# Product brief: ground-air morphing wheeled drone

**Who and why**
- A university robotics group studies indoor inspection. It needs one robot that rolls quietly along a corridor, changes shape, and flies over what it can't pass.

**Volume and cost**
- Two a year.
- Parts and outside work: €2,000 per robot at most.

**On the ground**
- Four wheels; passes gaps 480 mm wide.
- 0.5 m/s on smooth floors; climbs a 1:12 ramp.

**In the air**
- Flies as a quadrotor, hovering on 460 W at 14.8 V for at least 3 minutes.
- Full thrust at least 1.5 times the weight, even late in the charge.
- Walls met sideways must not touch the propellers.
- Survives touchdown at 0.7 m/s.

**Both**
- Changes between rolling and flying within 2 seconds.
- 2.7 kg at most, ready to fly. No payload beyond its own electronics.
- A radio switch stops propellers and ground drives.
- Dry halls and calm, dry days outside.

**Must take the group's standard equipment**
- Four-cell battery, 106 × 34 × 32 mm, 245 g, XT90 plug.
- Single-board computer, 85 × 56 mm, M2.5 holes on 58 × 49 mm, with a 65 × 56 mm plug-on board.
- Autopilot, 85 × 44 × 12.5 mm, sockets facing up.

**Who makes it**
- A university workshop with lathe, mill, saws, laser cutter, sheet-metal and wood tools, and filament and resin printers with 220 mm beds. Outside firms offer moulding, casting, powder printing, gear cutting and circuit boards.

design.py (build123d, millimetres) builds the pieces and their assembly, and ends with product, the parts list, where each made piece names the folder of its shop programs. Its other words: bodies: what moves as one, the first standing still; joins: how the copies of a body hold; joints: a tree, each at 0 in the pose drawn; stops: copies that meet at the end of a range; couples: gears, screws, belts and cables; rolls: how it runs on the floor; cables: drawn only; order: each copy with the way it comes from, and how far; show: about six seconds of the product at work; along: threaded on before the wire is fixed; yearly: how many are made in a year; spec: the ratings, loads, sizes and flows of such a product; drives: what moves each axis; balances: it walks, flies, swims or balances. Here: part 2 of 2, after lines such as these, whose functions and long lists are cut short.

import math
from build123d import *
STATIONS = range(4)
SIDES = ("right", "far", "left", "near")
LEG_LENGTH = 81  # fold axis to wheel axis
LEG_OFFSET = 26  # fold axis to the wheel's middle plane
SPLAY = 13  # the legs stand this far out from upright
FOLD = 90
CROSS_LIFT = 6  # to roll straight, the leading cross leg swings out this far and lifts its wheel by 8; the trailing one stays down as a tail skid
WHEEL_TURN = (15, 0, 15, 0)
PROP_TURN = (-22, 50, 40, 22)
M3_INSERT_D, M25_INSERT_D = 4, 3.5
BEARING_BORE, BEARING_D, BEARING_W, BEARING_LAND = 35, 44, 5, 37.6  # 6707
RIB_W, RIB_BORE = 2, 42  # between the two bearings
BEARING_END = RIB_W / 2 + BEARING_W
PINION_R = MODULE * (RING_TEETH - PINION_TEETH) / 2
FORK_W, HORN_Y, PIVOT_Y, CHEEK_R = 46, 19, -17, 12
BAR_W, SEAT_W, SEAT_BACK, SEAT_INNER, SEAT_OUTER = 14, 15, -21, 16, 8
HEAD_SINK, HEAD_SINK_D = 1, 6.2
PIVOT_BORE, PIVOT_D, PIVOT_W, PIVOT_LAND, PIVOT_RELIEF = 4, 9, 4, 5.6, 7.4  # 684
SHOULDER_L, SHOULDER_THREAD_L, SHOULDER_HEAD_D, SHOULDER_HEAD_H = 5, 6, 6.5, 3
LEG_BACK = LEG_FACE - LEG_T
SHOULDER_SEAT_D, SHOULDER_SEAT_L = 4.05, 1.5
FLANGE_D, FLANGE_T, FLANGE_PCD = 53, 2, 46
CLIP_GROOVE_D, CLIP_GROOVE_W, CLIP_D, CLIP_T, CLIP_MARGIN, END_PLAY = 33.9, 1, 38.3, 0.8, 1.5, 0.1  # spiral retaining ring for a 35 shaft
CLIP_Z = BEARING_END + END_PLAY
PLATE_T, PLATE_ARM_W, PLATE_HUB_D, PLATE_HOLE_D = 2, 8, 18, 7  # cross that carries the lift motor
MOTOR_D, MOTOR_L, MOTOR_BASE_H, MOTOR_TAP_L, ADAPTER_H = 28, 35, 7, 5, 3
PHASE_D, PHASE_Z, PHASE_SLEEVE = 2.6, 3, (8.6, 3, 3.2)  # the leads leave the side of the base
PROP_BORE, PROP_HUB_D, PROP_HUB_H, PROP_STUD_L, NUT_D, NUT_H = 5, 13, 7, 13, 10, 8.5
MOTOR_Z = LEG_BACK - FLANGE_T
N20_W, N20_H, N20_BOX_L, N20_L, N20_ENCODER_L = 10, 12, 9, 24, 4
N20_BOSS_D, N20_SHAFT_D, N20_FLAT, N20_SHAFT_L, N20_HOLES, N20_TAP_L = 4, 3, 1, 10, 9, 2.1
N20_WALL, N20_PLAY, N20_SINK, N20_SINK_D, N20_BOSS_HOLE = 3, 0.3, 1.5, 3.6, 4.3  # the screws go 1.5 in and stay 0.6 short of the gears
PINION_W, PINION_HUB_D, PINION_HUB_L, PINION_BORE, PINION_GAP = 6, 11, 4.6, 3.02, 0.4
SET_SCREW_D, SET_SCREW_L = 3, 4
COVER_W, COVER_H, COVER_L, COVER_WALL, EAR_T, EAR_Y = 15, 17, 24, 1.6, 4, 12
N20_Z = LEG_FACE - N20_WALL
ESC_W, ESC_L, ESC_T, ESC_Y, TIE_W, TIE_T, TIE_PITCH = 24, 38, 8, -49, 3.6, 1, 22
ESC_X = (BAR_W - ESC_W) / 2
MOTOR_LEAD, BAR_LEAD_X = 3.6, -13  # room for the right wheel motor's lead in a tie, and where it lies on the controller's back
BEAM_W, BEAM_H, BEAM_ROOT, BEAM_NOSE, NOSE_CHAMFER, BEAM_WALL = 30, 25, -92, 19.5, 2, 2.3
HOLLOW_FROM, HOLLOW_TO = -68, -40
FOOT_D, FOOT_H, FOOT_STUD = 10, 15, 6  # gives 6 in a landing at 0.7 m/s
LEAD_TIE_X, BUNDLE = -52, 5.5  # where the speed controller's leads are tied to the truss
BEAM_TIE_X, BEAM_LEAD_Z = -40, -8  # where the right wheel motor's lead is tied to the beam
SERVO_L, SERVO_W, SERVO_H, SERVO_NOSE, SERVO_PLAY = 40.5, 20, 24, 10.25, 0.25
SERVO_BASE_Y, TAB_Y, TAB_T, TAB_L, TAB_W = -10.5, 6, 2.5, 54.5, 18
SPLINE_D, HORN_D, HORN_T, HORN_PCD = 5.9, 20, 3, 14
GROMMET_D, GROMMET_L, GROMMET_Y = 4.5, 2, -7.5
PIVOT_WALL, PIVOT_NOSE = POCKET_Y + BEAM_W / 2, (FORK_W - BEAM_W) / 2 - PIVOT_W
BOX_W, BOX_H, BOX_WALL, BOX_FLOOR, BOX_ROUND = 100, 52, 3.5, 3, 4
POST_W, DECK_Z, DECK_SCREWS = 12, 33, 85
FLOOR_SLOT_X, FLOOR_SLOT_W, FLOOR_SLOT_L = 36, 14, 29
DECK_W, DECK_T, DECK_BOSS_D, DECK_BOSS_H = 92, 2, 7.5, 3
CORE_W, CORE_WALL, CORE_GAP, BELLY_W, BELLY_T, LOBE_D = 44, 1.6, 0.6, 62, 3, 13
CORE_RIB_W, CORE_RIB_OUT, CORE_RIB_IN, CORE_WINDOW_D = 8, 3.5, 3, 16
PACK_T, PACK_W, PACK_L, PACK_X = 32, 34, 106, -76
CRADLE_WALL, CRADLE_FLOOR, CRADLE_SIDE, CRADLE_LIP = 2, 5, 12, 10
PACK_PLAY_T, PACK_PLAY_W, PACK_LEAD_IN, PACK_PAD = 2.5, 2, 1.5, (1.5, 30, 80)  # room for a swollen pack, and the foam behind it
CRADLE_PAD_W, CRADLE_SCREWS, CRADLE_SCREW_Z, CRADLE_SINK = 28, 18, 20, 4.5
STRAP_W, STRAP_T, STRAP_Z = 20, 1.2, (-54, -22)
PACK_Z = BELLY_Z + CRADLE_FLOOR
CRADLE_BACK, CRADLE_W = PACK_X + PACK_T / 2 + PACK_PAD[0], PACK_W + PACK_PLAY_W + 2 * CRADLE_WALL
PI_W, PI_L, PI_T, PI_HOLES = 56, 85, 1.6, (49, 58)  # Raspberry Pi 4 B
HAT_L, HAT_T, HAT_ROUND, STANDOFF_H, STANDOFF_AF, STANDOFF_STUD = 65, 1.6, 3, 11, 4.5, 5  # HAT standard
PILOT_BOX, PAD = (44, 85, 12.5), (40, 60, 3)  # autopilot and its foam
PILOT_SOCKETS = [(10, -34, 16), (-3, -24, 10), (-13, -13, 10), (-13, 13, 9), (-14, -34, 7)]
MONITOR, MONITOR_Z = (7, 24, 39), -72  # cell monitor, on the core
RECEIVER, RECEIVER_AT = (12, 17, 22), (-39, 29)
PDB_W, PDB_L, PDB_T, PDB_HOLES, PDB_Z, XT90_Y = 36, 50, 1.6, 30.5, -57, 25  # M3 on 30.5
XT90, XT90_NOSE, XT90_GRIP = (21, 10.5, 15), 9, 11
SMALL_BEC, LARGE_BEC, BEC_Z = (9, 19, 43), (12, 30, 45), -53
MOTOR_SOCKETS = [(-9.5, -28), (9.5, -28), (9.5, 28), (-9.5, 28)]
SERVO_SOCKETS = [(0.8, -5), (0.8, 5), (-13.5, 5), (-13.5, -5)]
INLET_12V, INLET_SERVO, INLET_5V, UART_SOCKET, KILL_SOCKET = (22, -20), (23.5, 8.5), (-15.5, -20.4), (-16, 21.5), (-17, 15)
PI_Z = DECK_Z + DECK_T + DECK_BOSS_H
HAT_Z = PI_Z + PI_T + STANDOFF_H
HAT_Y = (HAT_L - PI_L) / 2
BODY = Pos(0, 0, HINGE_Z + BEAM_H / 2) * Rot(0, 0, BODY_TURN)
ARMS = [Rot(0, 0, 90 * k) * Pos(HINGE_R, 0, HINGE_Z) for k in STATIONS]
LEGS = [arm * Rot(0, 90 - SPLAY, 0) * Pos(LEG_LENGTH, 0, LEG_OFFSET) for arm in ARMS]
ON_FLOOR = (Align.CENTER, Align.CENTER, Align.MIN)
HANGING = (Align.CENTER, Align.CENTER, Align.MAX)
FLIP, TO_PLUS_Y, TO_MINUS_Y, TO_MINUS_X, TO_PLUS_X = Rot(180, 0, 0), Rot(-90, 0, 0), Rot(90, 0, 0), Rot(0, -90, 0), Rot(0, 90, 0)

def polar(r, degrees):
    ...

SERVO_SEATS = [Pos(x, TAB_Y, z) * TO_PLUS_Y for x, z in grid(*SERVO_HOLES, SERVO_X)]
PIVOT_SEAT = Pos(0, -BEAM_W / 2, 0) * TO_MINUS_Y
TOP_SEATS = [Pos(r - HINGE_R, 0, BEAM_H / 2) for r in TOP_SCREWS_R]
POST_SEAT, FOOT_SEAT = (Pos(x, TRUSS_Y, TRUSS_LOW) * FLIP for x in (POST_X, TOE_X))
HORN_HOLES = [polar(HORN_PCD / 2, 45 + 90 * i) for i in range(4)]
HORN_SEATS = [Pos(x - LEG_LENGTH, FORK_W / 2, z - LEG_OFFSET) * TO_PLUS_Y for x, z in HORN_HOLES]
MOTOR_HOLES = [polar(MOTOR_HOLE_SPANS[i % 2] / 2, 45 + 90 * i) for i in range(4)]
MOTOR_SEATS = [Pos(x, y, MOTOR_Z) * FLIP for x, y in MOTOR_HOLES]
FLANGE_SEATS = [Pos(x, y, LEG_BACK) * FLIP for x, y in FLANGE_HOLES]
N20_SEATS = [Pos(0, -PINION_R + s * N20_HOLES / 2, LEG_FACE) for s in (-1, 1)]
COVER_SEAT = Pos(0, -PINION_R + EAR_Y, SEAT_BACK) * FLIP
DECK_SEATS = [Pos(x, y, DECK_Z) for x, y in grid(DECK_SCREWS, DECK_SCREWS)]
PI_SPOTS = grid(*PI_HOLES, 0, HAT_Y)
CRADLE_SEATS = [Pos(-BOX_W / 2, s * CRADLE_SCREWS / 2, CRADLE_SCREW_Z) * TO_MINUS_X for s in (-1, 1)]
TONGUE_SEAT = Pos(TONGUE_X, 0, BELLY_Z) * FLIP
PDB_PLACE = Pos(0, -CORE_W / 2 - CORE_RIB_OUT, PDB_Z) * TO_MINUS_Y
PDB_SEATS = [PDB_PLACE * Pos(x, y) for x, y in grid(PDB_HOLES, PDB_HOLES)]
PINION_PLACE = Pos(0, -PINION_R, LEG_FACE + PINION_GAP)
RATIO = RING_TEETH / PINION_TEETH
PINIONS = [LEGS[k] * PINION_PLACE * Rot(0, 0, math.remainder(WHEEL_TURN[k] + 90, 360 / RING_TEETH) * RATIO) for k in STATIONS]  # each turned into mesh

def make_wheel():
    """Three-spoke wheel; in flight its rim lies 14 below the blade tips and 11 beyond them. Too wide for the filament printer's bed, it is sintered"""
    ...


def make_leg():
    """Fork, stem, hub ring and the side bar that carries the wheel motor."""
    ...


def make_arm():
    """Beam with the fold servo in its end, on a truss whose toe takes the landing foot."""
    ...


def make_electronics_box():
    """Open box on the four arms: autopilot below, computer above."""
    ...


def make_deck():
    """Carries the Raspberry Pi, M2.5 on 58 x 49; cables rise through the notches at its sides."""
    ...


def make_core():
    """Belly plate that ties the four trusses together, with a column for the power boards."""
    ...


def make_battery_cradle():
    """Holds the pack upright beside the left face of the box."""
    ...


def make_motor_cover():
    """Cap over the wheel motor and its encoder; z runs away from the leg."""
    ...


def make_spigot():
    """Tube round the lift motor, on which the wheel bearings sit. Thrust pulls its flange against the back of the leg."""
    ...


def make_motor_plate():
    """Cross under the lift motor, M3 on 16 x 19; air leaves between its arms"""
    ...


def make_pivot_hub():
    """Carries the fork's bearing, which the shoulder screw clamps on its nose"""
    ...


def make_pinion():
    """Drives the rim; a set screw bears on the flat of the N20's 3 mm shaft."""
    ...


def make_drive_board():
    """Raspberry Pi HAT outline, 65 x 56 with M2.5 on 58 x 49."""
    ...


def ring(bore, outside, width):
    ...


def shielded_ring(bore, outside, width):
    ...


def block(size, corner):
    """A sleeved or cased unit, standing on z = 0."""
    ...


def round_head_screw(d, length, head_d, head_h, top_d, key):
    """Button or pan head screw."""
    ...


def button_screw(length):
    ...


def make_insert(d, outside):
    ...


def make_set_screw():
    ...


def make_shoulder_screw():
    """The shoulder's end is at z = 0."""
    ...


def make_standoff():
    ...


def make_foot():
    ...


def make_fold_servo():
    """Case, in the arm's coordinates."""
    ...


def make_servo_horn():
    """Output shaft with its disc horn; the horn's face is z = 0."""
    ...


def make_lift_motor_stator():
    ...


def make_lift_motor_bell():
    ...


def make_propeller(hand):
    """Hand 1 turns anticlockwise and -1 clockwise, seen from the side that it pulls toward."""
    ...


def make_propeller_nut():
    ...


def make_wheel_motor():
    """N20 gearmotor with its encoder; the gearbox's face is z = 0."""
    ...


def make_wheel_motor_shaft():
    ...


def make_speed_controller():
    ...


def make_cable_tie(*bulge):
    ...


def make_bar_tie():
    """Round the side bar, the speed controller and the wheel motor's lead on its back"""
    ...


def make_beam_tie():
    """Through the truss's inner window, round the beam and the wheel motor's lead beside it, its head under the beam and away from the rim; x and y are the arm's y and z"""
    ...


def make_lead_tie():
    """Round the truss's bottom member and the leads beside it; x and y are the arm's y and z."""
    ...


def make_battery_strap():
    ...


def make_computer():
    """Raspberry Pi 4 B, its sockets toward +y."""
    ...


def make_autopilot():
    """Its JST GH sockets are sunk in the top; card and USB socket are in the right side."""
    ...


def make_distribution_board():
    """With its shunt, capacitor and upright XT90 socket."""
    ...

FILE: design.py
def make_battery_plug():
    """XT90 on the battery's leads; it meets its socket's mouth at z = 0."""
    with BuildPart() as plug:
        Box(XT90[0] - 1.96, XT90[1] - 1.96, XT90_NOSE, align=HANGING)
        Box(XT90[0], XT90[1], XT90_GRIP, align=ON_FLOOR)
    return plug.part


if __name__ == "__main__":
    wheel, leg, arm, box, deck, core = make_wheel(), make_leg(), make_arm(), make_electronics_box(), make_deck(), make_core()
    cradle, cover, spigot, plate, pinion, board = make_battery_cradle(), make_motor_cover(), make_spigot(), make_motor_plate(), make_pinion(), make_drive_board()
    servo, horn, stator, bell, nut = make_fold_servo(), make_servo_horn(), make_lift_motor_stator(), make_lift_motor_bell(), make_propeller_nut()
    prop_cw, prop_ccw, gearmotor, shaft = make_propeller(-1), make_propeller(1), make_wheel_motor(), make_wheel_motor_shaft()
    esc, tie, strap, foot, standoff = make_speed_controller(), make_cable_tie(), make_battery_strap(), make_foot(), make_standoff()
    bearing_inner, bearing_outer = ring(BEARING_BORE, BEARING_LAND, BEARING_W), shielded_ring(BEARING_LAND + 0.2, BEARING_D, BEARING_W)
    pivot_inner, pivot_outer = ring(PIVOT_BORE, PIVOT_LAND, PIVOT_W), shielded_ring(PIVOT_LAND + 0.2, PIVOT_D, PIVOT_W)
    clip, lead_tie, pivot_hub = ring(CLIP_GROOVE_D, CLIP_D, CLIP_T), make_lead_tie(), make_pivot_hub()
    m3x6, m3x8, shoulder_screw, set_screw = button_screw(6), button_screw(8), make_shoulder_screw(), make_set_screw()
    m16x3, m25x6 = round_head_screw(1.6, 3, 3.2, 1.3, 2, 1.1), round_head_screw(2.5, 6, 5, 2.1, 2.9, 1.8)
    m3_insert, m25_insert = make_insert(3, M3_INSERT_D), make_insert(2.5, M25_INSERT_D)
    small_bec = block(SMALL_BEC, 2)

    rotors = [LEGS[k] * Pos(0, 0, MOTOR_Z) * Rot(0, 0, PROP_TURN[k]) for k in STATIONS]
    bearings = [place * Pos(0, 0, z) for place in LEGS for z in (-BEARING_END, RIB_W / 2)]
    pivots = [place * PIVOT_SEAT * Pos(0, 0, PIVOT_NOSE) for place in ARMS]
    covers = [place * Pos(0, -PINION_R, SEAT_BACK) * FLIP for place in LEGS]
    bec_x = (CORE_W + SMALL_BEC[0]) / 2
    assembly = Compound(children=[
        BODY * core,  # Core-1
        BODY * box,  # Electronics box-1
        BODY * Pos(0, 0, DECK_Z) * deck,  # Deck-1
        BODY * cradle,  # Battery cradle-1
        BODY * Pos(0, HAT_Y, HAT_Z) * board,  # Drive board-1
        *[place * arm for place in ARMS],  # Arm
        *[place * leg for place in LEGS],  # Leg
        *[LEGS[k] * Rot(0, 0, WHEEL_TURN[k]) * wheel for k in STATIONS],  # Wheel
        *[place * spigot for place in LEGS],  # Spigot
        *[place * Pos(0, 0, MOTOR_Z - PLATE_T) * plate for place in LEGS],  # Motor plate
        *[place * PIVOT_SEAT * pivot_hub for place in ARMS],  # Pivot hub
        *[place * pinion for place in PINIONS],  # Pinion
        *[place * cover for place in covers[0::2]],  # Black motor cover
        *[place * cover for place in covers[1::2]],  # White motor cover
        *[place * servo for place in ARMS],  # Fold servo
        *[place * Pos(-LEG_LENGTH, HORN_Y, -LEG_OFFSET) * TO_PLUS_Y * horn for place in LEGS],  # Servo horn
        *[place * pivot_inner for place in pivots],  # Pivot bearing inner ring
        *[place * pivot_outer for place in pivots],  # Pivot bearing outer ring
        *[place * bearing_inner for place in bearings],  # Wheel bearing inner ring
        *[place * bearing_outer for place in bearings],  # Wheel bearing outer ring
        *[place * Pos(0, 0, CLIP_Z) * clip for place in LEGS],  # Retaining ring
        *[place * Pos(0, 0, MOTOR_Z) * stator for place in LEGS[0::2]],  # Lift motor stator CW
        *[place * Pos(0, 0, MOTOR_Z) * stator for place in LEGS[1::2]],  # Lift motor stator
        *[place * bell for place in rotors[0::2]],  # Lift motor rotor CW
        *[place * bell for place in rotors[1::2]],  # Lift motor rotor
        *[place * Pos(0, 0, MOTOR_L) * prop_cw for place in rotors[0::2]],  # Propeller CW
        *[place * Pos(0, 0, MOTOR_L) * prop_ccw for place in rotors[1::2]],  # Propeller CCW
        *[place * Pos(0, 0, MOTOR_L + PROP_HUB_H) * nut for place in rotors[0::2]],  # Black cap nut
        *[place * Pos(0, 0, MOTOR_L + PROP_HUB_H) * nut for place in rotors[1::2]],  # Bright cap nut
        *[place * Pos(0, -PINION_R, N20_Z) * gearmotor for place in LEGS],  # Wheel motor
        *[place * Pos(0, 0, -N20_WALL - PINION_GAP) * shaft for place in PINIONS],  # Wheel motor shaft
        *[place * Pos(ESC_X, ESC_Y, LEG_BACK) * esc for place in LEGS],  # Speed controller
        *[place * Pos(0, ESC_Y + s * TIE_PITCH / 2, 0) * TO_MINUS_Y * tie for place in LEGS for s in (-1, 1)],  # Cable tie
        *[place * Pos(LEAD_TIE_X, 0, 0) * Plane.YZ.location * lead_tie for place in ARMS],  # Lead tie
        ARMS[0] * Pos(BEAM_TIE_X, 0, 0) * Plane.YZ.location * make_beam_tie(),  # Beam tie-1
        LEGS[0] * Pos(0, ESC_Y, 0) * TO_MINUS_Y * make_bar_tie(),  # Bar tie-1
        *[place * FOOT_SEAT * foot for place in ARMS],  # Foot
        BODY * Pos(PACK_X, 0, PACK_Z) * block((PACK_T, PACK_W, PACK_L), 3),  # Battery-1
        *[BODY * Pos(0, 0, z) * strap for z in STRAP_Z],  # Battery strap
        BODY * Pos(CRADLE_BACK - PACK_PAD[0] / 2, 0, PACK_Z + CRADLE_FLOOR) * block(PACK_PAD, 0.2),  # Battery pad-1
        BODY * Pos(-(CORE_W + MONITOR[0]) / 2, 0, MONITOR_Z) * block(MONITOR, 2),  # Cell monitor-1
        BODY * PDB_PLACE * make_distribution_board(),  # Distribution board-1
        BODY * PDB_PLACE * Pos(0, XT90_Y, PDB_T + XT90[2]) * make_battery_plug(),  # Battery plug-1
        BODY * Pos(bec_x, -CORE_W / 4 + 1, BEC_Z - SMALL_BEC[2] / 2) * small_bec,  # Regulator 5 V-1
        BODY * Pos(bec_x, CORE_W / 4 - 1, BEC_Z - SMALL_BEC[2] / 2) * small_bec,  # Regulator 12 V-1
        BODY * Rot(0, 0, 90) * Pos((CORE_W + LARGE_BEC[0]) / 2, 0, BEC_Z - LARGE_BEC[2] / 2) * block(LARGE_BEC, 2),  # Servo regulator-1
        BODY * Pos(0, 0, BOX_FLOOR) * block(PAD, 2),  # Damping pad-1
        BODY * Pos(0, 0, BOX_FLOOR + PAD[2]) * make_autopilot(),  # Autopilot-1
        BODY * Pos(0, 0, PI_Z) * make_computer(),  # Computer-1
        BODY * Pos(*RECEIVER_AT, DECK_Z + DECK_T) * block(RECEIVER, 2),  # Receiver-1
        *[BODY * Pos(x, y, PI_Z + PI_T) * standoff for x, y in PI_SPOTS],  # Standoff
        *[BODY * Pos(x, y, HAT_Z + HAT_T) * m25x6 for x, y in PI_SPOTS],  # Board screw
        *[BODY * Pos(x, y, PI_Z) * m25_insert for x, y in PI_SPOTS],  # Deck insert
        *[place * seat * m3_insert for place in ARMS for seat in (*SERVO_SEATS, *TOP_SEATS, POST_SEAT, FOOT_SEAT)],  # Arm insert
        *[place * seat * m3_insert for place in LEGS for seat in (COVER_SEAT, *FLANGE_SEATS)],  # Leg insert
        *[BODY * seat * m3_insert for seat in (*DECK_SEATS, *CRADLE_SEATS)],  # Box insert
        *[BODY * seat * m3_insert for seat in PDB_SEATS],  # Core insert
        BODY * TONGUE_SEAT * m3_insert,  # Cradle insert-1
        *[place * seat * Pos(0, 0, TAB_T) * m3x8 for place in ARMS for seat in SERVO_SEATS],  # Servo screw
        *[place * seat * Pos(0, 0, BOX_FLOOR) * m3x8 for place in ARMS for seat in TOP_SEATS],  # Box screw
        *[seat * Pos(0, 0, BELLY_T) * m3x8 for seat in (*[place * POST_SEAT for place in ARMS], BODY * TONGUE_SEAT)],  # Belly screw
        *[BODY * seat * Pos(0, 0, -BOX_W / 2 - CRADLE_BACK - CRADLE_SINK) * m3x8 for seat in CRADLE_SEATS],  # Cradle screw
        *[BODY * seat * Pos(0, 0, DECK_T) * m3x6 for seat in DECK_SEATS],  # Deck screw
        *[BODY * seat * Pos(0, 0, PDB_T) * m3x6 for seat in PDB_SEATS],  # Distribution screw
        *[place * seat * Pos(0, 0, -HEAD_SINK) * m3x6 for place in LEGS for seat in HORN_SEATS],  # Horn screw
        *[place * Pos(0, 0, PIVOT_W - SHOULDER_L) * shoulder_screw for place in pivots],  # Shoulder screw
        *[place * seat * Pos(0, 0, PLATE_T) * m3x6 for place in LEGS for seat in MOTOR_SEATS],  # Motor screw
        *[place * seat * Pos(0, 0, FLANGE_T + PLATE_T) * m3x8 for place in LEGS for seat in FLANGE_SEATS],  # Spigot screw
        *[place * seat * Pos(0, 0, -N20_SINK) * m16x3 for place in LEGS for seat in N20_SEATS],  # Gearmotor screw
        *[place * COVER_SEAT * Pos(0, 0, EAR_T) * m3x8 for place in LEGS],  # Cover screw
        *[place * Pos(N20_FLAT + SET_SCREW_L, 0, PINION_HUB_L / 2) * TO_PLUS_X * set_screw for place in PINIONS],  # Set screw
    ])

# ================================================================ Product
WHITE, BLACK = "#ece4da plastic", "black plastic"


def spot(place, x=0.0, y=0.0, z=0.0):
    return [round(v, 3) for v in (place * Pos(x, y, z)).position]


def way(place, x, y, z):
    return [round(v, 6) for v in (place * Pos(x, y, z)).position - place.position]


def some(name, k, each):
    """Station k's copies of a piece of which every station has so many."""
    return [f"{name}-{k * each + i + 1}" for i in range(each)]


def handed(k, even, odd):
    return f"{odd if k % 2 else even}-{k // 2 + 1}"


def tapped(d, pitch, spots, z0, z1):
    return [{"male": False, "d": d, "pitch": pitch, "from": [x, y, z0], "to": [x, y, z1]} for x, y in spots]


def put(copies, place=None, side=(0, 0, 1), travel=30):
    step = {"put": [copies] if isinstance(copies, str) else list(copies)}
    return step if place is None else {**step, "from": way(place, *side), "travel": travel}


SERVO_NAME = "low-profile bus servo 40 kg cm 7.4 V, steel gears, position encoder, with disc horn"
MOTOR_NAME = "brushless outrunner motor 2216 1100 KV 14.8 V 380 W"
N20_NAME = "N20 gear motor 12 V 75:1 450 rpm with Hall encoder and suppression capacitor"
BEARING_NAME = "ball bearing 6707-2RS 35x44x5"
# Clockwise rotors have left-hand studs and nuts, so that drag tightens every propeller.
CW_MOTOR, CCW_MOTOR = {"bought": f"{MOTOR_NAME}, CW, left-hand stud"}, {"bought": f"{MOTOR_NAME}, CCW, right-hand stud"}
STUD_THREAD = {"male": True, "d": PROP_BORE, "pitch": 0.8, "from": [0, 0, MOTOR_L + PROP_STUD_L], "to": [0, 0, MOTOR_L + PROP_HUB_H - 2]}
NUT_THREAD = tapped(PROP_BORE, 0.8, [(0, 0)], 0, NUT_H - 1.5)[0]
STATOR = {"finish": "black paint", "material": "aluminium", "grams": 41, "threads": tapped(3, 0.5, MOTOR_HOLES, 0, MOTOR_TAP_L)}
BELL = {"finish": "black paint", "material": "steel", "grams": 29}
NUT = {"material": "aluminium", "grams": 1.2}
TIE = {"bought": "cable tie 3.6 x 150", "finish": WHITE, "material": "PA6", "grams": 0.4, "flexible": True}
PROPELLER = {"finish": "#d9cdc2 plastic", "material": "PA6-GF30", "grams": 10}
pieces = {
    "Wheel": {"folder": "wheel", "material": "PA12", "finish": WHITE},
    "Leg": {"folder": "leg", "material": "PETG", "finish": WHITE},
    "Arm": {"folder": "arm", "material": "PETG", "finish": WHITE},
    "Electronics box": {"folder": "electronics_box", "material": "PETG", "finish": WHITE},
    "Core": {"folder": "core", "material": "PETG", "finish": BLACK},
    "Deck": {"folder": "deck", "material": "PETG", "finish": BLACK},
    "Battery cradle": {"folder": "battery_cradle", "material": "PETG", "finish": BLACK},
    "Black motor cover": {"folder": "motor_cover", "material": "PETG", "finish": BLACK},
    "White motor cover": {"folder": "motor_cover", "material": "PETG", "finish": WHITE},
    "Spigot": {"folder": "spigot", "material": "aluminium 6061-T6", "finish": "aluminium"},
    "Motor plate": {"folder": "motor_plate", "material": "aluminium 6061-T6", "finish": "aluminium"},
    "Pivot hub": {"folder": "pivot_hub", "material": "aluminium 6061-T6", "finish": "aluminium", "threads": tapped(3, 0.5, [(0, 0)], PIVOT_NOSE - SHOULDER_SEAT_L, -PIVOT_WALL)},
    "Pinion": {"folder": "pinion", "material": "aluminium 6061-T6", "finish": "aluminium"},
    "Drive board": {"folder": "drive_board", "material": "FR4", "finish": "#2b2320 plastic"},
    "Fold servo": {"bought": SERVO_NAME, "finish": "aluminium", "material": "aluminium", "grams": 62},
    "Servo horn": {"bought": SERVO_NAME, "finish": "blackened steel", "material": "aluminium", "grams": 5, "threads": tapped(3, 0.5, HORN_HOLES, 0, -HORN_T)},
    "Pivot bearing inner ring": {"bought": "BEARING 684"},
    "Pivot bearing outer ring": {"bought": "BEARING 684"},
    "Retaining ring": {"bought": "spiral retaining ring, light, for shaft 35 (groove 33.9 x 1)", "finish": "blackened steel", "material": "spring steel", "grams": 1.5, "flexible": True},
    "Wheel bearing inner ring": {"bought": BEARING_NAME, "finish": "steel", "material": "steel", "grams": 6},
    "Wheel bearing outer ring": {"bought": BEARING_NAME, "finish": "blackened steel", "material": "steel", "grams": 9},
    "Lift motor stator CW": {**CW_MOTOR, **STATOR},
    "Lift motor rotor CW": {**CW_MOTOR, **BELL, "threads": [{**STUD_THREAD, "left": True}]},
    "Lift motor stator": {**CCW_MOTOR, **STATOR},
    "Lift motor rotor": {**CCW_MOTOR, **BELL, "threads": [STUD_THREAD]},
    "Propeller CW": {"bought": "propeller 9 x 4.5 inch, clockwise", **PROPELLER},
    "Propeller CCW": {"bought": "propeller 9 x 4.5 inch, counter-clockwise", **PROPELLER},
    "Black cap nut": {"bought": "propeller cap nut M5, left-hand", **NUT, "finish": "black paint", "threads": [{**NUT_THREAD, "left": True}]},
    "Bright cap nut": {"bought": "propeller cap nut M5, right-hand", **NUT, "finish": "aluminium", "threads": [NUT_THREAD]},
    "Wheel motor": {"bought": N20_NAME, "finish": "steel", "material": "steel", "grams": 12, "threads": tapped(1.6, 0.35, [(0, s * N20_HOLES / 2) for s in (-1, 1)], 0, -N20_TAP_L)},
    "Wheel motor shaft": {"bought": N20_NAME, "finish": "steel", "material": "steel", "grams": 0.7},
    "Speed controller": {"bought": "brushless speed controller ESC 30 A 4S, sleeved", "finish": BLACK, "material": "FR4", "grams": 18},
    "Cable tie": TIE,
    "Lead tie": TIE,
    "Bar tie": TIE,
    "Beam tie": {**TIE, "bought": "cable tie 3.6 x 200", "grams": 0.6},
    "Foot": {"bought": "rubber buffer 10 x 15, 40 Shore A, with bonded M3 x 6 stud", "finish": "#d9cdc2 rubber", "material": "rubber", "grams": 2.3,
             "threads": [{"male": True, "d": 3, "pitch": 0.5, "from": [0, 0, 0], "to": [0, 0, -FOOT_STUD]}]},
    "Battery": {"bought": "LiPo battery pack 4S 14.8 V 2.2 Ah 60 C with balance lead", "finish": BLACK, "material": "PVC", "grams": 245},
    "Battery strap": {"bought": "hook-and-loop battery strap 20 x 200", "finish": "black fabric", "material": "fabric", "grams": 3},
    "Battery pad": {"bought": "self-adhesive non-slip foam pad 80 x 30 x 1.5", "finish": "black foam", "material": "foam", "grams": 1},
    "Cell monitor": {"bought": "LiPo cell voltage monitor 4S with buzzer and telemetry output", "finish": "#2b2320 plastic", "material": "FR4", "grams": 7},
    "Battery plug": {"bought": "XT90 plug 90 A", "finish": BLACK, "material": "PA6", "grams": 8},
    "Distribution board": {"bought": "power distribution board 120 A with current sensor, 5 V autopilot outlet and XT90 socket", "finish": "#2b2320 plastic", "material": "FR4", "grams": 26},
    "Regulator 5 V": {"bought": "step-down regulator module 5 V 5 A, fused, sleeved", "finish": BLACK, "material": "FR4", "grams": 17},
    "Regulator 12 V": {"bought": "step-down regulator module 12 V 5 A, fused, sleeved", "finish": BLACK, "material": "FR4", "grams": 17},
    "Servo regulator": {"bought": "step-down regulator module 7.4 V 10 A, 20 A peak, fused, sleeved", "finish": BLACK, "material": "FR4", "grams": 34},
    "Damping pad": {"bought": "self-adhesive damping foam pad 60 x 40 x 3", "finish": "black foam", "material": "foam", "grams": 1},
    "Autopilot": {"bought": "Pixhawk 6C flight controller 5 V with IMU, compass and barometer", "finish": BLACK, "material": "ABS", "grams": 35},
    "Computer": {"bought": "Raspberry Pi 4 B single-board computer 5 V 7 W", "finish": "#4a4436 plastic", "material": "FR4", "grams": 46},
    "Receiver": {"bought": "radio control receiver 2.4 GHz 5 V", "finish": "#3a342e plastic", "material": "ABS", "grams": 6},
    "Standoff": {"bought": "hexagon standoff M2.5 x 11, male-female", "finish": "brass", "material": "brass", "grams": 1.4,
                 "threads": [*tapped(2.5, 0.45, [(0, 0)], STANDOFF_H, STANDOFF_H - 6), {"male": True, "d": 2.5, "pitch": 0.45, "from": [0, 0, 0], "to": [0, 0, -STANDOFF_STUD]}]},
    "Shoulder screw": {"bought": "shoulder screw 4 x 5, M3 x 6, with locking patch", "finish": "blackened steel", "material": "steel", "grams": 1.7,
                       "threads": [{"male": True, "d": 3, "pitch": 0.5, "from": [0, 0, 0], "to": [0, 0, -SHOULDER_THREAD_L]}]},
    "Board screw": {"bought": "ISO7045 M2.5x6"},
    "Gearmotor screw": {"bought": "ISO7045 M1.6x3"},
    "Set screw": {"bought": "ISO4026 M3x4"},
    "Deck insert": {"bought": "INSERT M2.5x4"},
    **{f"{name} insert": {"bought": "INSERT M3x4"} for name in ("Arm", "Leg", "Box", "Core", "Cradle")},
    **{f"{name} screw": {"bought": "ISO7380 M3x8", "finish": "zinc steel"} for name in ("Servo", "Box", "Belly", "Cradle", "Cover", "Spigot")},
    **{f"{name} screw": {"bought": "ISO7380 M3x6", "finish": "zinc steel"} for name in ("Deck", "Distribution", "Horn", "Motor")},
}
pieces["Pinion"]["threads"] = [{"male": False, "d": SET_SCREW_D, "pitch": 0.5, "from": [PINION_HUB_D / 2, 0, PINION_HUB_L / 2], "to": [PINION_BORE / 2, 0, PINION_HUB_L / 2]}]

bodies, joints, couples, stops, drives = {"frame": ["Core-1"]}, [], [], [], []
joins = [
    *[[insert, "Core-1", "press"] for insert in some("Core insert", 0, 4)],
    *[[insert, "Electronics box-1", "press"] for insert in some("Box insert", 0, 6)],
    *[[insert, "Deck-1", "press"] for insert in some("Deck insert", 0, 4)],
    ["Cradle insert-1", "Battery cradle-1", "press"],
    *[[unit, "Core-1", "glue"] for unit in ("Regulator 5 V-1", "Regulator 12 V-1", "Servo regulator-1", "Cell monitor-1")], ["Battery pad-1", "Battery cradle-1", "glue"],
    ["Damping pad-1", "Electronics box-1", "glue"], ["Autopilot-1", "Damping pad-1", "glue"], ["Receiver-1", "Deck-1", "glue"],
    *[[strap, held, "tie"] for strap in some("Battery strap", 0, 2) for held in ("Battery-1", "Battery cradle-1")],  # drawn tight and closed by hook and loop
    *[[f"Lead tie-{k + 1}", f"Arm-{k + 1}", "tie"] for k in STATIONS],
    ["Beam tie-1", "Arm-1", "tie"], ["Bar tie-1", "Leg-1", "tie"], ["Bar tie-1", "Speed controller-1", "tie"],
    ["Battery plug-1", "Distribution board-1", "press"],  # it holds by its sprung contacts and is pulled by hand
]
order = [put("Core-1"), put(some("Core insert", 0, 4), BODY, (0, -1, 0)), put("Distribution board-1", BODY, (0, -1, 0)), put(some("Distribution screw", 0, 4), BODY, (0, -1, 0)),
         put(["Regulator 5 V-1", "Regulator 12 V-1"], BODY, (1, 0, 0)), put("Servo regulator-1", BODY, (0, 1, 0)), put("Cell monitor-1", BODY, (-1, 0, 0))]
leg_order, last_steps = [], []
for k, side in enumerate(SIDES):
    n, at_arm, at_leg = k + 1, ARMS[k], LEGS[k]
    cap, propeller, cap_nut = handed(k, "Black motor cover", "White motor cover"), handed(k, "Propeller CW", "Propeller CCW"), handed(k, "Black cap nut", "Bright cap nut")
    motor = [handed(k, f"Lift motor {part} CW", f"Lift motor {part}") for part in ("stator", "rotor")]
    inners, outers, inserts = some("Wheel bearing inner ring", k, 2), some("Wheel bearing outer ring", k, 2), some("Arm insert", k, 8)
    leg_inserts, ties = some("Leg insert", k, 5), some("Cable tie", k, 2)
    bodies[f"{side} leg"] = [*[f"{name}-{n}" for name in ("Leg", "Spigot", "Motor plate", "Retaining ring", "Servo horn", "Pivot bearing outer ring", "Wheel motor", "Speed controller", "Cover screw")],
                             motor[0], cap, *leg_inserts, *ties, *inners, *some("Horn screw", k, 4), *some("Motor screw", k, 4), *some("Spigot screw", k, 4), *some("Gearmotor screw", k, 2)]
    bodies[f"{side} wheel"] = [f"Wheel-{n}", *outers]
    bodies[f"{side} pinion"] = [f"Pinion-{n}", f"Wheel motor shaft-{n}", f"Set screw-{n}"]
    bodies[f"{side} rotor"] = [motor[1], propeller, cap_nut]
    joins += [*[[insert, f"Arm-{n}", "press"] for insert in inserts], *[[insert, f"Leg-{n}", "press"] for insert in leg_inserts],
              [f"Pivot hub-{n}", f"Arm-{n}", "glue"],  # bedded in epoxy; its hexagon keys it and the servo shuts it in
              *[[outer, f"Wheel-{n}", "press"] for outer in outers], [f"Pivot bearing outer ring-{n}", f"Leg-{n}", "press"],
              *[[tie, f"{held}-{n}", "tie"] for tie in ties for held in ("Leg", "Speed controller")]]
    outward = way(at_leg, 0, 0, 1)
    joints += [
        {"name": f"{side} fold", "type": "hinge", "on": "frame", "moves": f"{side} leg", "at": spot(at_arm), "axis": way(at_arm, 0, -1, 0), "range": [-SPLAY, FOLD - SPLAY]},
        {"name": f"{side} wheel", "type": "hinge", "on": f"{side} leg", "moves": f"{side} wheel", "at": spot(at_leg), "axis": outward},
        {"name": f"{side} pinion", "type": "hinge", "on": f"{side} leg", "moves": f"{side} pinion", "at": spot(at_leg * PINION_PLACE), "axis": outward},
        {"name": f"{side} propeller", "type": "hinge", "on": f"{side} leg", "moves": f"{side} rotor", "at": spot(at_leg, z=MOTOR_Z + MOTOR_L), "axis": outward},
    ]
    stops += [{"joint": f"{side} fold", "at": end, "between": [f"Leg-{n}", f"Arm-{n}"]} for end in (-SPLAY, FOLD - SPLAY)]
    couples.append({"follows": f"{side} pinion", "drive": f"{side} wheel", "ratio": RATIO, "between": [f"Pinion-{n}", f"Wheel-{n}"]})
    # Fold: rising from the feet asks 1.1 N m for a second, rolling on two wheels 0.65; the servo stalls at 3.9. In flight the stops carry the thrust.
    # Wheel: a ramp of 1:12 asks up to 0.19 N m; the speed is that without load, 0.63 m/s.
    # Propeller: 13 N at 12,400 rpm and 22 A. Four lift 2.2 times the weight, or 1.7 times with a spent pack and the legs in their wash.
    drives += [
        {"joint": f"{side} fold", "by": [f"Fold servo-{n}", f"Servo horn-{n}"], "rated": 1.2, "peak": 3.9, "speed": 90},
        {"joint": f"{side} wheel", "by": [f"Wheel motor-{n}", f"Wheel motor shaft-{n}"], "rated": 0.21, "peak": 0.8, "speed": 290},
        {"joint": f"{side} propeller", "by": motor, "rated": 0.15, "peak": 0.2, "speed": 74400},
    ]
    order += [
        {"group": f"{side} arm", "steps": [
            put(f"Arm-{n}"), put(inserts[:4], at_arm, (0, 1, 0)), put(inserts[4:6], at_arm), put(inserts[6:], at_arm, (0, 0, -1)), put(f"Foot-{n}", at_arm, (0, 0, -1)),
            put(f"Pivot hub-{n}", at_arm, (0, 1, 0), 40), put([f"Fold servo-{n}", f"Servo horn-{n}"], at_arm, (0, 1, 0), 40), put(some("Servo screw", k, 4), at_arm, (0, 1, 0))]},
        put(f"@{side} arm", at_arm, (1, 0, 0), 60), put(f"Belly screw-{n}", at_arm, (0, 0, -1))]
    leg_order += [
        {"group": f"{side} hub", "steps": [put(f"Wheel-{n}"), put([inners[0], outers[0]], at_leg, (0, 0, -1)), put([inners[1], outers[1]], at_leg)]},
        {"group": f"{side} motor", "steps": [put(f"Motor plate-{n}"), put(motor, at_leg), put(some("Motor screw", k, 4), at_leg, (0, 0, -1))]},
        {"group": f"{side} leg", "steps": [
            put(f"Leg-{n}"), put(leg_inserts, at_leg, (0, 0, -1)),
            put([f"Pivot bearing inner ring-{n}", f"Pivot bearing outer ring-{n}"], at_leg, (0, -1, 0), 10),
            put([f"Wheel motor-{n}", f"Wheel motor shaft-{n}"], at_leg, (0, 0, -1)), put(some("Gearmotor screw", k, 2), at_leg),
            put(f"Pinion-{n}", at_leg), put(f"Set screw-{n}", PINIONS[k], (1, 0, 0), 15), put(cap, at_leg, (0, 0, -1)), put(f"Cover screw-{n}", at_leg, (0, 0, -1)),
            put(f"Spigot-{n}", at_leg, (0, 0, -1), 40), put(f"@{side} motor", at_leg, (0, 0, -1), 60), put(some("Spigot screw", k, 4), at_leg, (0, 0, -1)),
            put(f"Speed controller-{n}", at_leg, (0, 0, -1)), {"put": ties, "in_place": "tied"},
            put(f"@{side} hub", at_leg, travel=50), {"put": [f"Retaining ring-{n}"], "in_place": "wound"}]},
        put(f"@{side} leg", at_leg, travel=80), put(some("Horn screw", k, 4), at_leg, (0, 1, 0), 15), put(f"Shoulder screw-{n}", at_leg, (0, -1, 0), 20)]
    last_steps += [put(propeller, at_leg), put(cap_nut, at_leg)]
bodies["right leg"].append("Bar tie-1")

order += [
    {"group": "box", "steps": [put("Electronics box-1"), put(some("Box insert", 0, 4), BODY), put(["Box insert-5", "Box insert-6"], BODY, (-1, 0, 0))]},
    put("@box", BODY), put(some("Box screw", 0, 8), BODY, travel=60),
    {"group": "cradle", "steps": [put("Battery cradle-1"), put("Cradle insert-1", BODY, (0, 0, -1)), put("Battery pad-1", BODY, travel=120)]},
    put("@cradle", BODY, (-1, 0, 0), 60), put(some("Cradle screw", 0, 2), BODY, (-1, 0, 0)), put("Belly screw-5", BODY, (0, 0, -1)),
    put("Damping pad-1", BODY, travel=60), put("Autopilot-1", BODY, travel=60),
    {"group": "deck", "steps": [put("Deck-1"), put(some("Deck insert", 0, 4), BODY)]},
    put("@deck", BODY), put(some("Deck screw", 0, 4), BODY), put("Computer-1", BODY), put(some("Standoff", 0, 4), BODY),
    put("Drive board-1", BODY), put(some("Board screw", 0, 4), BODY), put("Receiver-1", BODY),
    *leg_order, {"put": [*some("Lead tie", 0, 4), "Beam tie-1", "Bar tie-1"], "in_place": "tied"}, *last_steps,
    put("Battery-1", BODY, travel=120), {"put": some("Battery strap", 0, 2), "in_place": "tied"}, put("Battery plug-1", BODY, (0, -1, 0)),
]

# Supply rails
#   14.8 V, 31 A in hover, 90 A for seconds at full thrust: battery (132 A), XT90 (the isolator), distribution board, in thin-wall 12 AWG;
#     16 AWG on to each speed controller, 20 AWG to each regulator. Nothing can open this rail in the air.
#   7.4 V, 10 A, 20 A peak: servo regulator, XT30, the drive board's stop switch, a 5 A fuse and a latching Micro-Fit plug for each fold servo (4 A at stall)
#   12 V, 5 A: its regulator, JST VH, 4 A fuse, the drive board's stop switch, four DRV8871 bridges (limited to 1 A), the wheel motors (0.75 A each at stall)
#   5 V, 5 A: its regulator, two-row Micro-Fit, 4 A fuse and suppressor, computer; the computer's 3.3 V feeds the wheel encoders
#   5 V, 2 A: distribution board, autopilot, receiver, cell monitor
# Loads and sensors
#   lift motors (22 A each): three phases from a 30 A speed controller, which the autopilot commands by a twin signal lead
#   fold servos and their encoders: three-core bus lead from the drive board
#   wheel motors and their encoders: three twisted pairs from the drive board (motor, encoder supply, channels A and B)
#   battery: the autopilot reads its current at the distribution board and each cell from the cell monitor on the balance lead, and lands when one is at 3.4 V
#   stop: the radio's kill switch reaches the autopilot, which stops the rotors, and by a lead of its own from the receiver the drive board's stop controller.
#     That keeps the 12 V and 7.4 V rails on only while the kill channel says run and the computer's heartbeat toggles; a slide switch on the board overrides it.
RED_LEAD, BLACK_LEAD, BROWN_LEAD, GREY_LEAD = "#5a2014 rubber", "black rubber", "#6b4526 plastic", "#8d8f9c plastic"
FACES = [BODY * Rot(0, 0, 90 * k) for k in STATIONS]  # -y is the face of the body beside arm k's truss
WORLD, UP, DOWN = Location(), (0, 0, 1), (0, 0, -1)
HAT = BODY * Pos(0, HAT_Y, HAT_Z + HAT_T)


def via(place, x, y, z, heading=None):
    """A point of a cable; it rides on a leg if it is given in that leg's coordinates."""
    body = next((f"{side} leg" for side, leg_place in zip(SIDES, LEGS) if leg_place is place), "frame")
    return body, Vector(spot(place, x, y, z)), heading and Vector(way(place, *heading))


def lead(d, finish, *points):
    through = []
    for i, (body, at, heading) in enumerate(points):
        chords = [(b[1] - a[1]).normalized() for a, b in zip(points[max(i - 1, 0):i + 1], points[max(i - 1, 0) + 1:i + 2])]
        through.append([body, list(at), [round(v, 4) for v in (heading or sum(chords, Vector())).normalized()]])
    return {"d": d, "finish": finish, "through": through}


def triple(d, finishes, *points):
    """Three strands laid side by side round one route."""
    strands, across = [[] for _ in finishes], Vector(1, 2, 3)
    for body, at, heading in lead(d, None, *points)["through"]:
        along = Vector(heading)
        across = (across - along * across.dot(along)).normalized()
        for i, strand in enumerate(strands):
            a, b = polar(d / math.sqrt(3), 120 * i)
            strand.append([body, [round(v, 3) for v in Vector(at) + across * a + along.cross(across) * b], heading])
    return [{"d": d, "finish": finish, "through": strand} for finish, strand in zip(finishes, strands)]


def plugged(socket, toward, rise=17):
    """Up out of a socket on the drive board, and over toward a side."""
    x, y = socket
    return [via(HAT, x, y, 0, UP), via(HAT, x, y, rise - 10, UP), via(HAT, x + 10 * toward[0], y + 10 * toward[1], rise, (*toward, 0))]


def down_slot(socket, side, y, rise=17):
    """From the drive board down past the deck and through a slot in the floor; side is 1 for the right one."""
    x = side * (FLOOR_SLOT_X + 2)
    start = plugged(socket, (side, 0), rise) if abs(x - socket[0]) > 24 else plugged(socket, (0, 0))[:2] + [via(HAT, (socket[0] + x) / 2, (socket[1] + y - HAT_Y) / 2, rise)]
    return [*start, via(BODY, x, y, BOX_H + 4, DOWN), via(BODY, x, y, DECK_Z - 3, DOWN), via(BODY, x, y, 2, DOWN)]


def over_back(socket, x):
    """From the drive board over the computer's sockets and down the back of the box."""
    return [*plugged(socket, (0, 1)), via(BODY, x, BOX_W / 2 - 2, BOX_H + 13), via(BODY, x, BOX_W / 2 + 7, BOX_H - 6, DOWN), via(BODY, x, BOX_W / 2 + 5, 2, DOWN)]


def through_core(k, x, z=-17):
    """From the top of the distribution board through the core's windows, out at face k."""
    return [via(BODY, -x, -26.5, -25, UP), via(BODY, -x, -19, z, (0, 1, 0)), via(FACES[k], x, -21, z, (0, -1, 0))]


def from_autopilot(socket, toward, along=0, rise=10):
    """Up out of one of the autopilot's sockets, and over toward a side."""
    x, y, top = PILOT_SOCKETS[socket][0] + along, PILOT_SOCKETS[socket][1], BOX_FLOOR + PAD[2] + PILOT_BOX[2]
    return [via(BODY, x, y, top - 4, UP), via(BODY, x, y, top, UP), via(BODY, x + 10 * toward[0], y + 10 * toward[1], top + rise, (*toward, 0))]


def into_controller(k, lane):
    """Up beside the leg in a loop that the fold takes up, and round to the speed controller's outer end; lanes 0 to 2 lie side by side"""
    end, z, x = ESC_Y - ESC_L / 2, LEG_BACK - ESC_T / 2, 2.7 * lane
    return [via(LEGS[k], -34, -31 + x, -28, (-1, -0.1, 0.6)), via(LEGS[k], -59 - x / 2, -43, z, (0, -1, 0)), via(LEGS[k], -44, -57 - x, z, (1, -0.3, 0)),
            via(LEGS[k], -20 - x / 2, end - 4 - x / 2, z, (0.8, -1, 0)), via(LEGS[k], -9, end - 10 - x, z, (1, 0, 0)), via(LEGS[k], x - 1, end, z, (0, 1, 0))]


def along_truss(k, shift, out=0):
    """Through the tie on the truss, and on to its toe."""
    return [via(ARMS[k], LEAD_TIE_X, -16.5 - out, -65.5 + shift, (1, 0, 0)), via(ARMS[k], -29, -21 - out, -67 + shift), via(ARMS[k], -5, -23 - out, -65 + shift)]


def past_hinge(k):
    """Along the beam and down the leg, untied, with about 30 more than the fold takes up."""
    return [via(ARMS[k], -48, -24, -12), via(ARMS[k], -16, -30, -8), via(LEGS[k], -52, -38, -30), via(LEGS[k], -24, -66, -48), via(LEGS[k], -4, -PINION_R + 14, -58)]


def tied_past_hinge(k):
    """Through the tie on the beam, round the hinge in a service loop, and through the tie on the side bar to the wheel motor"""
    return [via(ARMS[k], BEAM_TIE_X, -(BEAM_W + MOTOR_LEAD) / 2, BEAM_LEAD_Z, (1, 0, 0)), via(ARMS[k], -20, -25, -3), via(ARMS[k], 0, -40, 0),
            via(LEGS[k], -64, -48, -33), via(LEGS[k], -44, -42, -42), via(LEGS[k], -22, -34, -33),
            via(LEGS[k], BAR_LEAD_X, ESC_Y, LEG_BACK - ESC_T - MOTOR_LEAD / 2, (0, -1, 0)), via(LEGS[k], -12, -70, -38), via(LEGS[k], -8, -PINION_R + 12, -56)]


def through_window(k, shift, out=0):
    """Across the truss by its inner window, and down its face to the tie"""
    return [via(ARMS[k], -70, -6, -48 + shift + 2 * out), via(ARMS[k], -65, -17 - out, -57 + shift + out / 2)]


cables = []
plug_y = -CORE_W / 2 - CORE_RIB_OUT - PDB_T - XT90[2] - XT90_GRIP
for x, z, finish in ((5.5, 6, RED_LEAD), (-5.5, 2.2, BLACK_LEAD)):  # battery to its plug, close round the box's corner and under the folded wheel
    cables.append(lead(3.5, finish, via(BODY, PACK_X, -PACK_W / 2, z + 6, (0, -1, 0)), via(BODY, -69, -31, z + 3), via(BODY, -60, -41, z), via(BODY, -51, -53, z, (1, -0.9, 0)),
                       via(BODY, -36, -57, z, (1, -0.2, -0.1)), via(BODY, -12 + x, -66 - x / 2, z - 14), via(BODY, x, -65 - x / 4, -26), via(BODY, x, plug_y, PDB_Z + XT90_Y, (0, 1, 0))))
monitor_x = -(CORE_W + MONITOR[0]) / 2
monitor_plug = [via(BODY, -55, -45, 11), via(BODY, -55, -35, 8)]
cables += [  # balance lead to the cell monitor, and its own lead, with a plug, to the autopilot
    lead(3, BLACK_LEAD, via(BODY, PACK_X - 10, PACK_W / 2, -38, (0, 1, 0)), via(BODY, -81, 31, -47), via(BODY, -62, 33, -57), via(BODY, -36, 25, -60), via(BODY, monitor_x, MONITOR[1] / 2, -60, (0, -1, 0))),
    lead(2.4, BLACK_LEAD, *from_autopilot(4, (-0.7, -0.7)), via(BODY, -32, -51, 26), via(BODY, -48, -53, 16), *monitor_plug, via(BODY, -52.5, -22, -3), via(BODY, -38, -12, -16),
         via(BODY, monitor_x, -6, MONITOR_Z + MONITOR[2], DOWN)),
    lead(8, BLACK_LEAD, *monitor_plug)]
near_plug, near_signal_plug = [(21, -33, 139), (8, -49, 144)], [(26, -50, 163), (11, -55, 153)]
for s, finish in ((1.4, RED_LEAD), (-1.4, BLACK_LEAD)):  # distribution board to the speed controllers
    cables.append(lead(2.6, finish, via(BODY, 12, -27.1, -57 + s, (0, -1, 0)), via(BODY, 19, -48, -66 + s), *along_truss(0, s), *into_controller(0, int(s > 0))))
    for k in (1, 2):
        cables.append(lead(2.6, finish, *through_core(k, s), via(FACES[k], 2 + s, -40, -29), via(ARMS[k], -70, -22, -58 + s), *along_truss(k, s), *into_controller(k, int(s > 0))))
    cables.append(lead(2.6, finish, via(BODY, s, -27.1, -70, (0, -1, 0)), *[via(WORLD, x, y, z + s) for x, y, z in near_plug], *through_window(3, s), *along_truss(3, s), *into_controller(3, int(s > 0))))
signal_starts = [  # autopilot to the speed controllers
    [*from_autopilot(0, (0.2, -1), 6), via(BODY, 19, -55, 17, DOWN), via(BODY, 19, -53, -28), via(ARMS[0], -69, -23, -57), *along_truss(0, 0, 2.4)],
    [*from_autopilot(0, (0.5, 0.9), 2), via(BODY, 28, -4, 28), via(BODY, 33, 8, 17, DOWN), via(BODY, 34, 9, -4), via(BODY, 46, 12, -26), via(ARMS[1], -69, -23, -57), *along_truss(1, 0, 2.4)],
    [*from_autopilot(0, (0, 1), -2), via(BODY, -2, -4, 28), via(BODY, -22, 6, 27), via(BODY, -33, 9, 16, DOWN), via(BODY, -34, 9, -8), via(BODY, -39, 11, -27), via(BODY, -42, 30, -42),
     via(ARMS[2], -66, -9, -38), via(ARMS[2], -68, -25, -54), *along_truss(2, 0, 2.4)],
    [*from_autopilot(0, (-0.8, -0.6), -6, 8.5), via(BODY, -14, -49, 23), via(BODY, -19, -53.5, 10, DOWN), via(BODY, -17, -50, -14),
     *[via(WORLD, *point) for point in near_signal_plug], *through_window(3, 0, 2.4), *along_truss(3, 0, 2.4)],
]
cables += [lead(3, BROWN_LEAD, *signal_starts[k], *into_controller(k, 2)) for k in STATIONS]
# Sleeves over the plugs in those leads
cables += [lead(9, BLACK_LEAD, *along_truss(k, 0, 1)[1:]) for k in (0, 1, 2)]
cables += [lead(d, BLACK_LEAD, *[via(WORLD, *point) for point in ends]) for d, ends in ((9, near_plug), (11, near_signal_plug))]
for k in STATIONS:  # three phases, from the side of the motor's base through a window in the spigot
    for x in (-PHASE_D, 0, PHASE_D):
        cables.append(lead(PHASE_D, BLACK_LEAD, via(LEGS[k], x, ESC_Y + ESC_L / 2, LEG_BACK - ESC_T / 2, (0, 1, 0)), via(LEGS[k], x, -MOTOR_D / 2 - PHASE_SLEEVE[1], MOTOR_Z + PHASE_Z, (0, 1, 0))))
motor_starts = [  # drive board to the wheel motors; the right one's lead runs down the front of the box and is tied along its own arm
    [*plugged(MOTOR_SOCKETS[0], (0.6, -0.8)), via(BODY, 14, -54, BOX_H + 8), via(BODY, 28, -54, DECK_Z, DOWN), via(BODY, 28, -54, 2, DOWN), *tied_past_hinge(0)],
    [*down_slot(MOTOR_SOCKETS[1], 1, -9), *past_hinge(1)],
    [*over_back(MOTOR_SOCKETS[2], -6), *past_hinge(2)],
    [*down_slot(MOTOR_SOCKETS[3], -1, -2, 20), via(BODY, -43, -13, -10), via(BODY, -56, -29, -13), *past_hinge(3)[1:]],
]
for k in STATIONS:
    cables += triple(1.6, [BROWN_LEAD] * 3, *motor_starts[k], via(LEGS[k], 0, -PINION_R, SEAT_BACK - COVER_L - 1, UP), via(LEGS[k], 0, -PINION_R, N20_Z - N20_L - N20_ENCODER_L, UP))
servo_starts = [  # drive board to the fold servos
    [*down_slot(SERVO_SOCKETS[0], 1, -5, 20), via(ARMS[0], -65, 21, 1)],
    [*over_back(SERVO_SOCKETS[1], 12)],
    [*down_slot(SERVO_SOCKETS[2], -1, 3), via(ARMS[2], -65, 21, 1)],
    [*down_slot(SERVO_SOCKETS[3], -1, -8, 19), via(BODY, -37, -9, -22), via(BODY, -32, -21, -34), via(ARMS[3], -66, 18, -23), via(ARMS[3], -57, 27, -10)],
]
for k in STATIONS:
    cables += triple(1.4, (BLACK_LEAD, RED_LEAD, BROWN_LEAD), *servo_starts[k], via(ARMS[k], -54, 8, 0, (0.1, -1, 0)), via(ARMS[k], HOLLOW_TO, GROMMET_Y, 0, (1, 0, 0)),
                     via(ARMS[k], SERVO_NOSE - SERVO_L - GROMMET_L, GROMMET_Y, 0, (1, 0, 0)))
small_top, large_top = BEC_Z + SMALL_BEC[2] / 2, BEC_Z + LARGE_BEC[2] / 2
for s, finish in ((1, RED_LEAD), (-1, BLACK_LEAD)):  # distribution board to the regulators, and these to the drive board
    cables += [
        lead(1.8, finish, *through_core(1, -5 + s, -15), via(BODY, 29, -6 + s, small_top, DOWN)),
        lead(1.8, finish, *through_core(1, 5 + s, -15), via(BODY, 29, 6 + s, small_top, DOWN)),
        lead(2, finish, *through_core(2, -5 + s, -15), via(BODY, 5 - s, 30, large_top, DOWN)),
        lead(1.8, finish, *down_slot((INLET_5V[0], INLET_5V[1] + 1.5 * s), 1, -1 - s, 19), via(BODY, 29, -13 - s, small_top, DOWN)),
        lead(1.8, finish, *down_slot((INLET_12V[0] + 2 * s, INLET_12V[1]), 1, 3 + s, 22), via(BODY, 29, 12 + s, small_top, DOWN)),
        lead(2.3, finish, *over_back((INLET_SERVO[0], INLET_SERVO[1] - 2.5 * s), 2 + 1.5 * s), via(BODY, -5 + 1.5 * s, 43, -14), via(BODY, -8 + 1.5 * s, 30, large_top, DOWN)),
    ]
receiver_top = DECK_Z + DECK_T + RECEIVER[2]
cables += [  # supply and current sense to the autopilot, its serial link, the receiver's lead, its kill channel to the drive board, and its aerial
    lead(3, GREY_LEAD, *from_autopilot(1, (0, -1), rise=11.5), via(BODY, -3, -45, 30, (0, -1, 0)), via(BODY, -3, -55, 19, DOWN), via(BODY, -5, -53, 0), via(BODY, -11, -47, -18), via(BODY, -14.5, -27.1, -32, (0, 1, -0.2))),
    lead(3, BLACK_LEAD, *from_autopilot(2, (-1, 0)), via(BODY, -28, -13, 28.5, (-1, 0, 0)), via(BODY, -38, -13, 39, UP), via(BODY, -38, -11, BOX_H + 6, UP), via(BODY, -27, 0, BOX_H + 19, (1, 1, 0)),
         via(HAT, *UART_SOCKET, 9, DOWN), via(HAT, *UART_SOCKET, 0, DOWN)),
    lead(3, BROWN_LEAD, *from_autopilot(3, (-1, 0)), via(BODY, -30, 12, 28.5, (-1, -0.1, 0)), via(BODY, -40, 11, 38, UP), via(BODY, RECEIVER_AT[0], RECEIVER_AT[1] - RECEIVER[1] / 2, BOX_H - 4, (0, 1, 0))),
    lead(2, BROWN_LEAD, *plugged(KILL_SOCKET, (-0.8, 0.6), 15), via(BODY, -34, 19, receiver_top + 8), via(BODY, RECEIVER_AT[0], RECEIVER_AT[1] - 5, receiver_top, DOWN)),
    lead(2.4, BROWN_LEAD, via(BODY, *RECEIVER_AT, receiver_top, UP), via(WORLD, -36, 10, 282), via(WORLD, -16, 18, 300)),
]


def every(joint, *values):
    return {f"{side} {joint}": values[k % len(values)] for k, side in enumerate(SIDES)}


product = {
    "name": "Ground-air morphing wheeled drone",
    "yearly": 2,
    "pieces": pieces, "bodies": bodies, "joins": joins, "joints": joints, "stops": stops, "couples": couples, "drives": drives, "cables": cables, "order": order,
    "balances": True,  # it flies
    # It rolls on two opposite wheels. The battery's side is the tail, whose cross wheel slides as a third support with about 0.7 N on it.
    "rolls": {"along": [0, 1, 0], "wheels": [["right wheel", "Wheel-1"], ["left wheel", "Wheel-3"]]},
    "show": [
        {"move": {"far fold": CROSS_LIFT}, "seconds": 0.3},
        {"move": {"roll": 250}, "seconds": 1},
        {"move": every("fold", FOLD - SPLAY), "seconds": 1.4},
        {"move": {"far wheel": 120, "near wheel": 120}, "seconds": 0.5},
        {"move": every("propeller", -1440, 1440), "seconds": 1.8, "steady": True},
        {"move": every("fold", 0), "seconds": 1.4},
    ],
    "spec": {"grams": 2180, "volts": 14.8, "watts": 460},
}
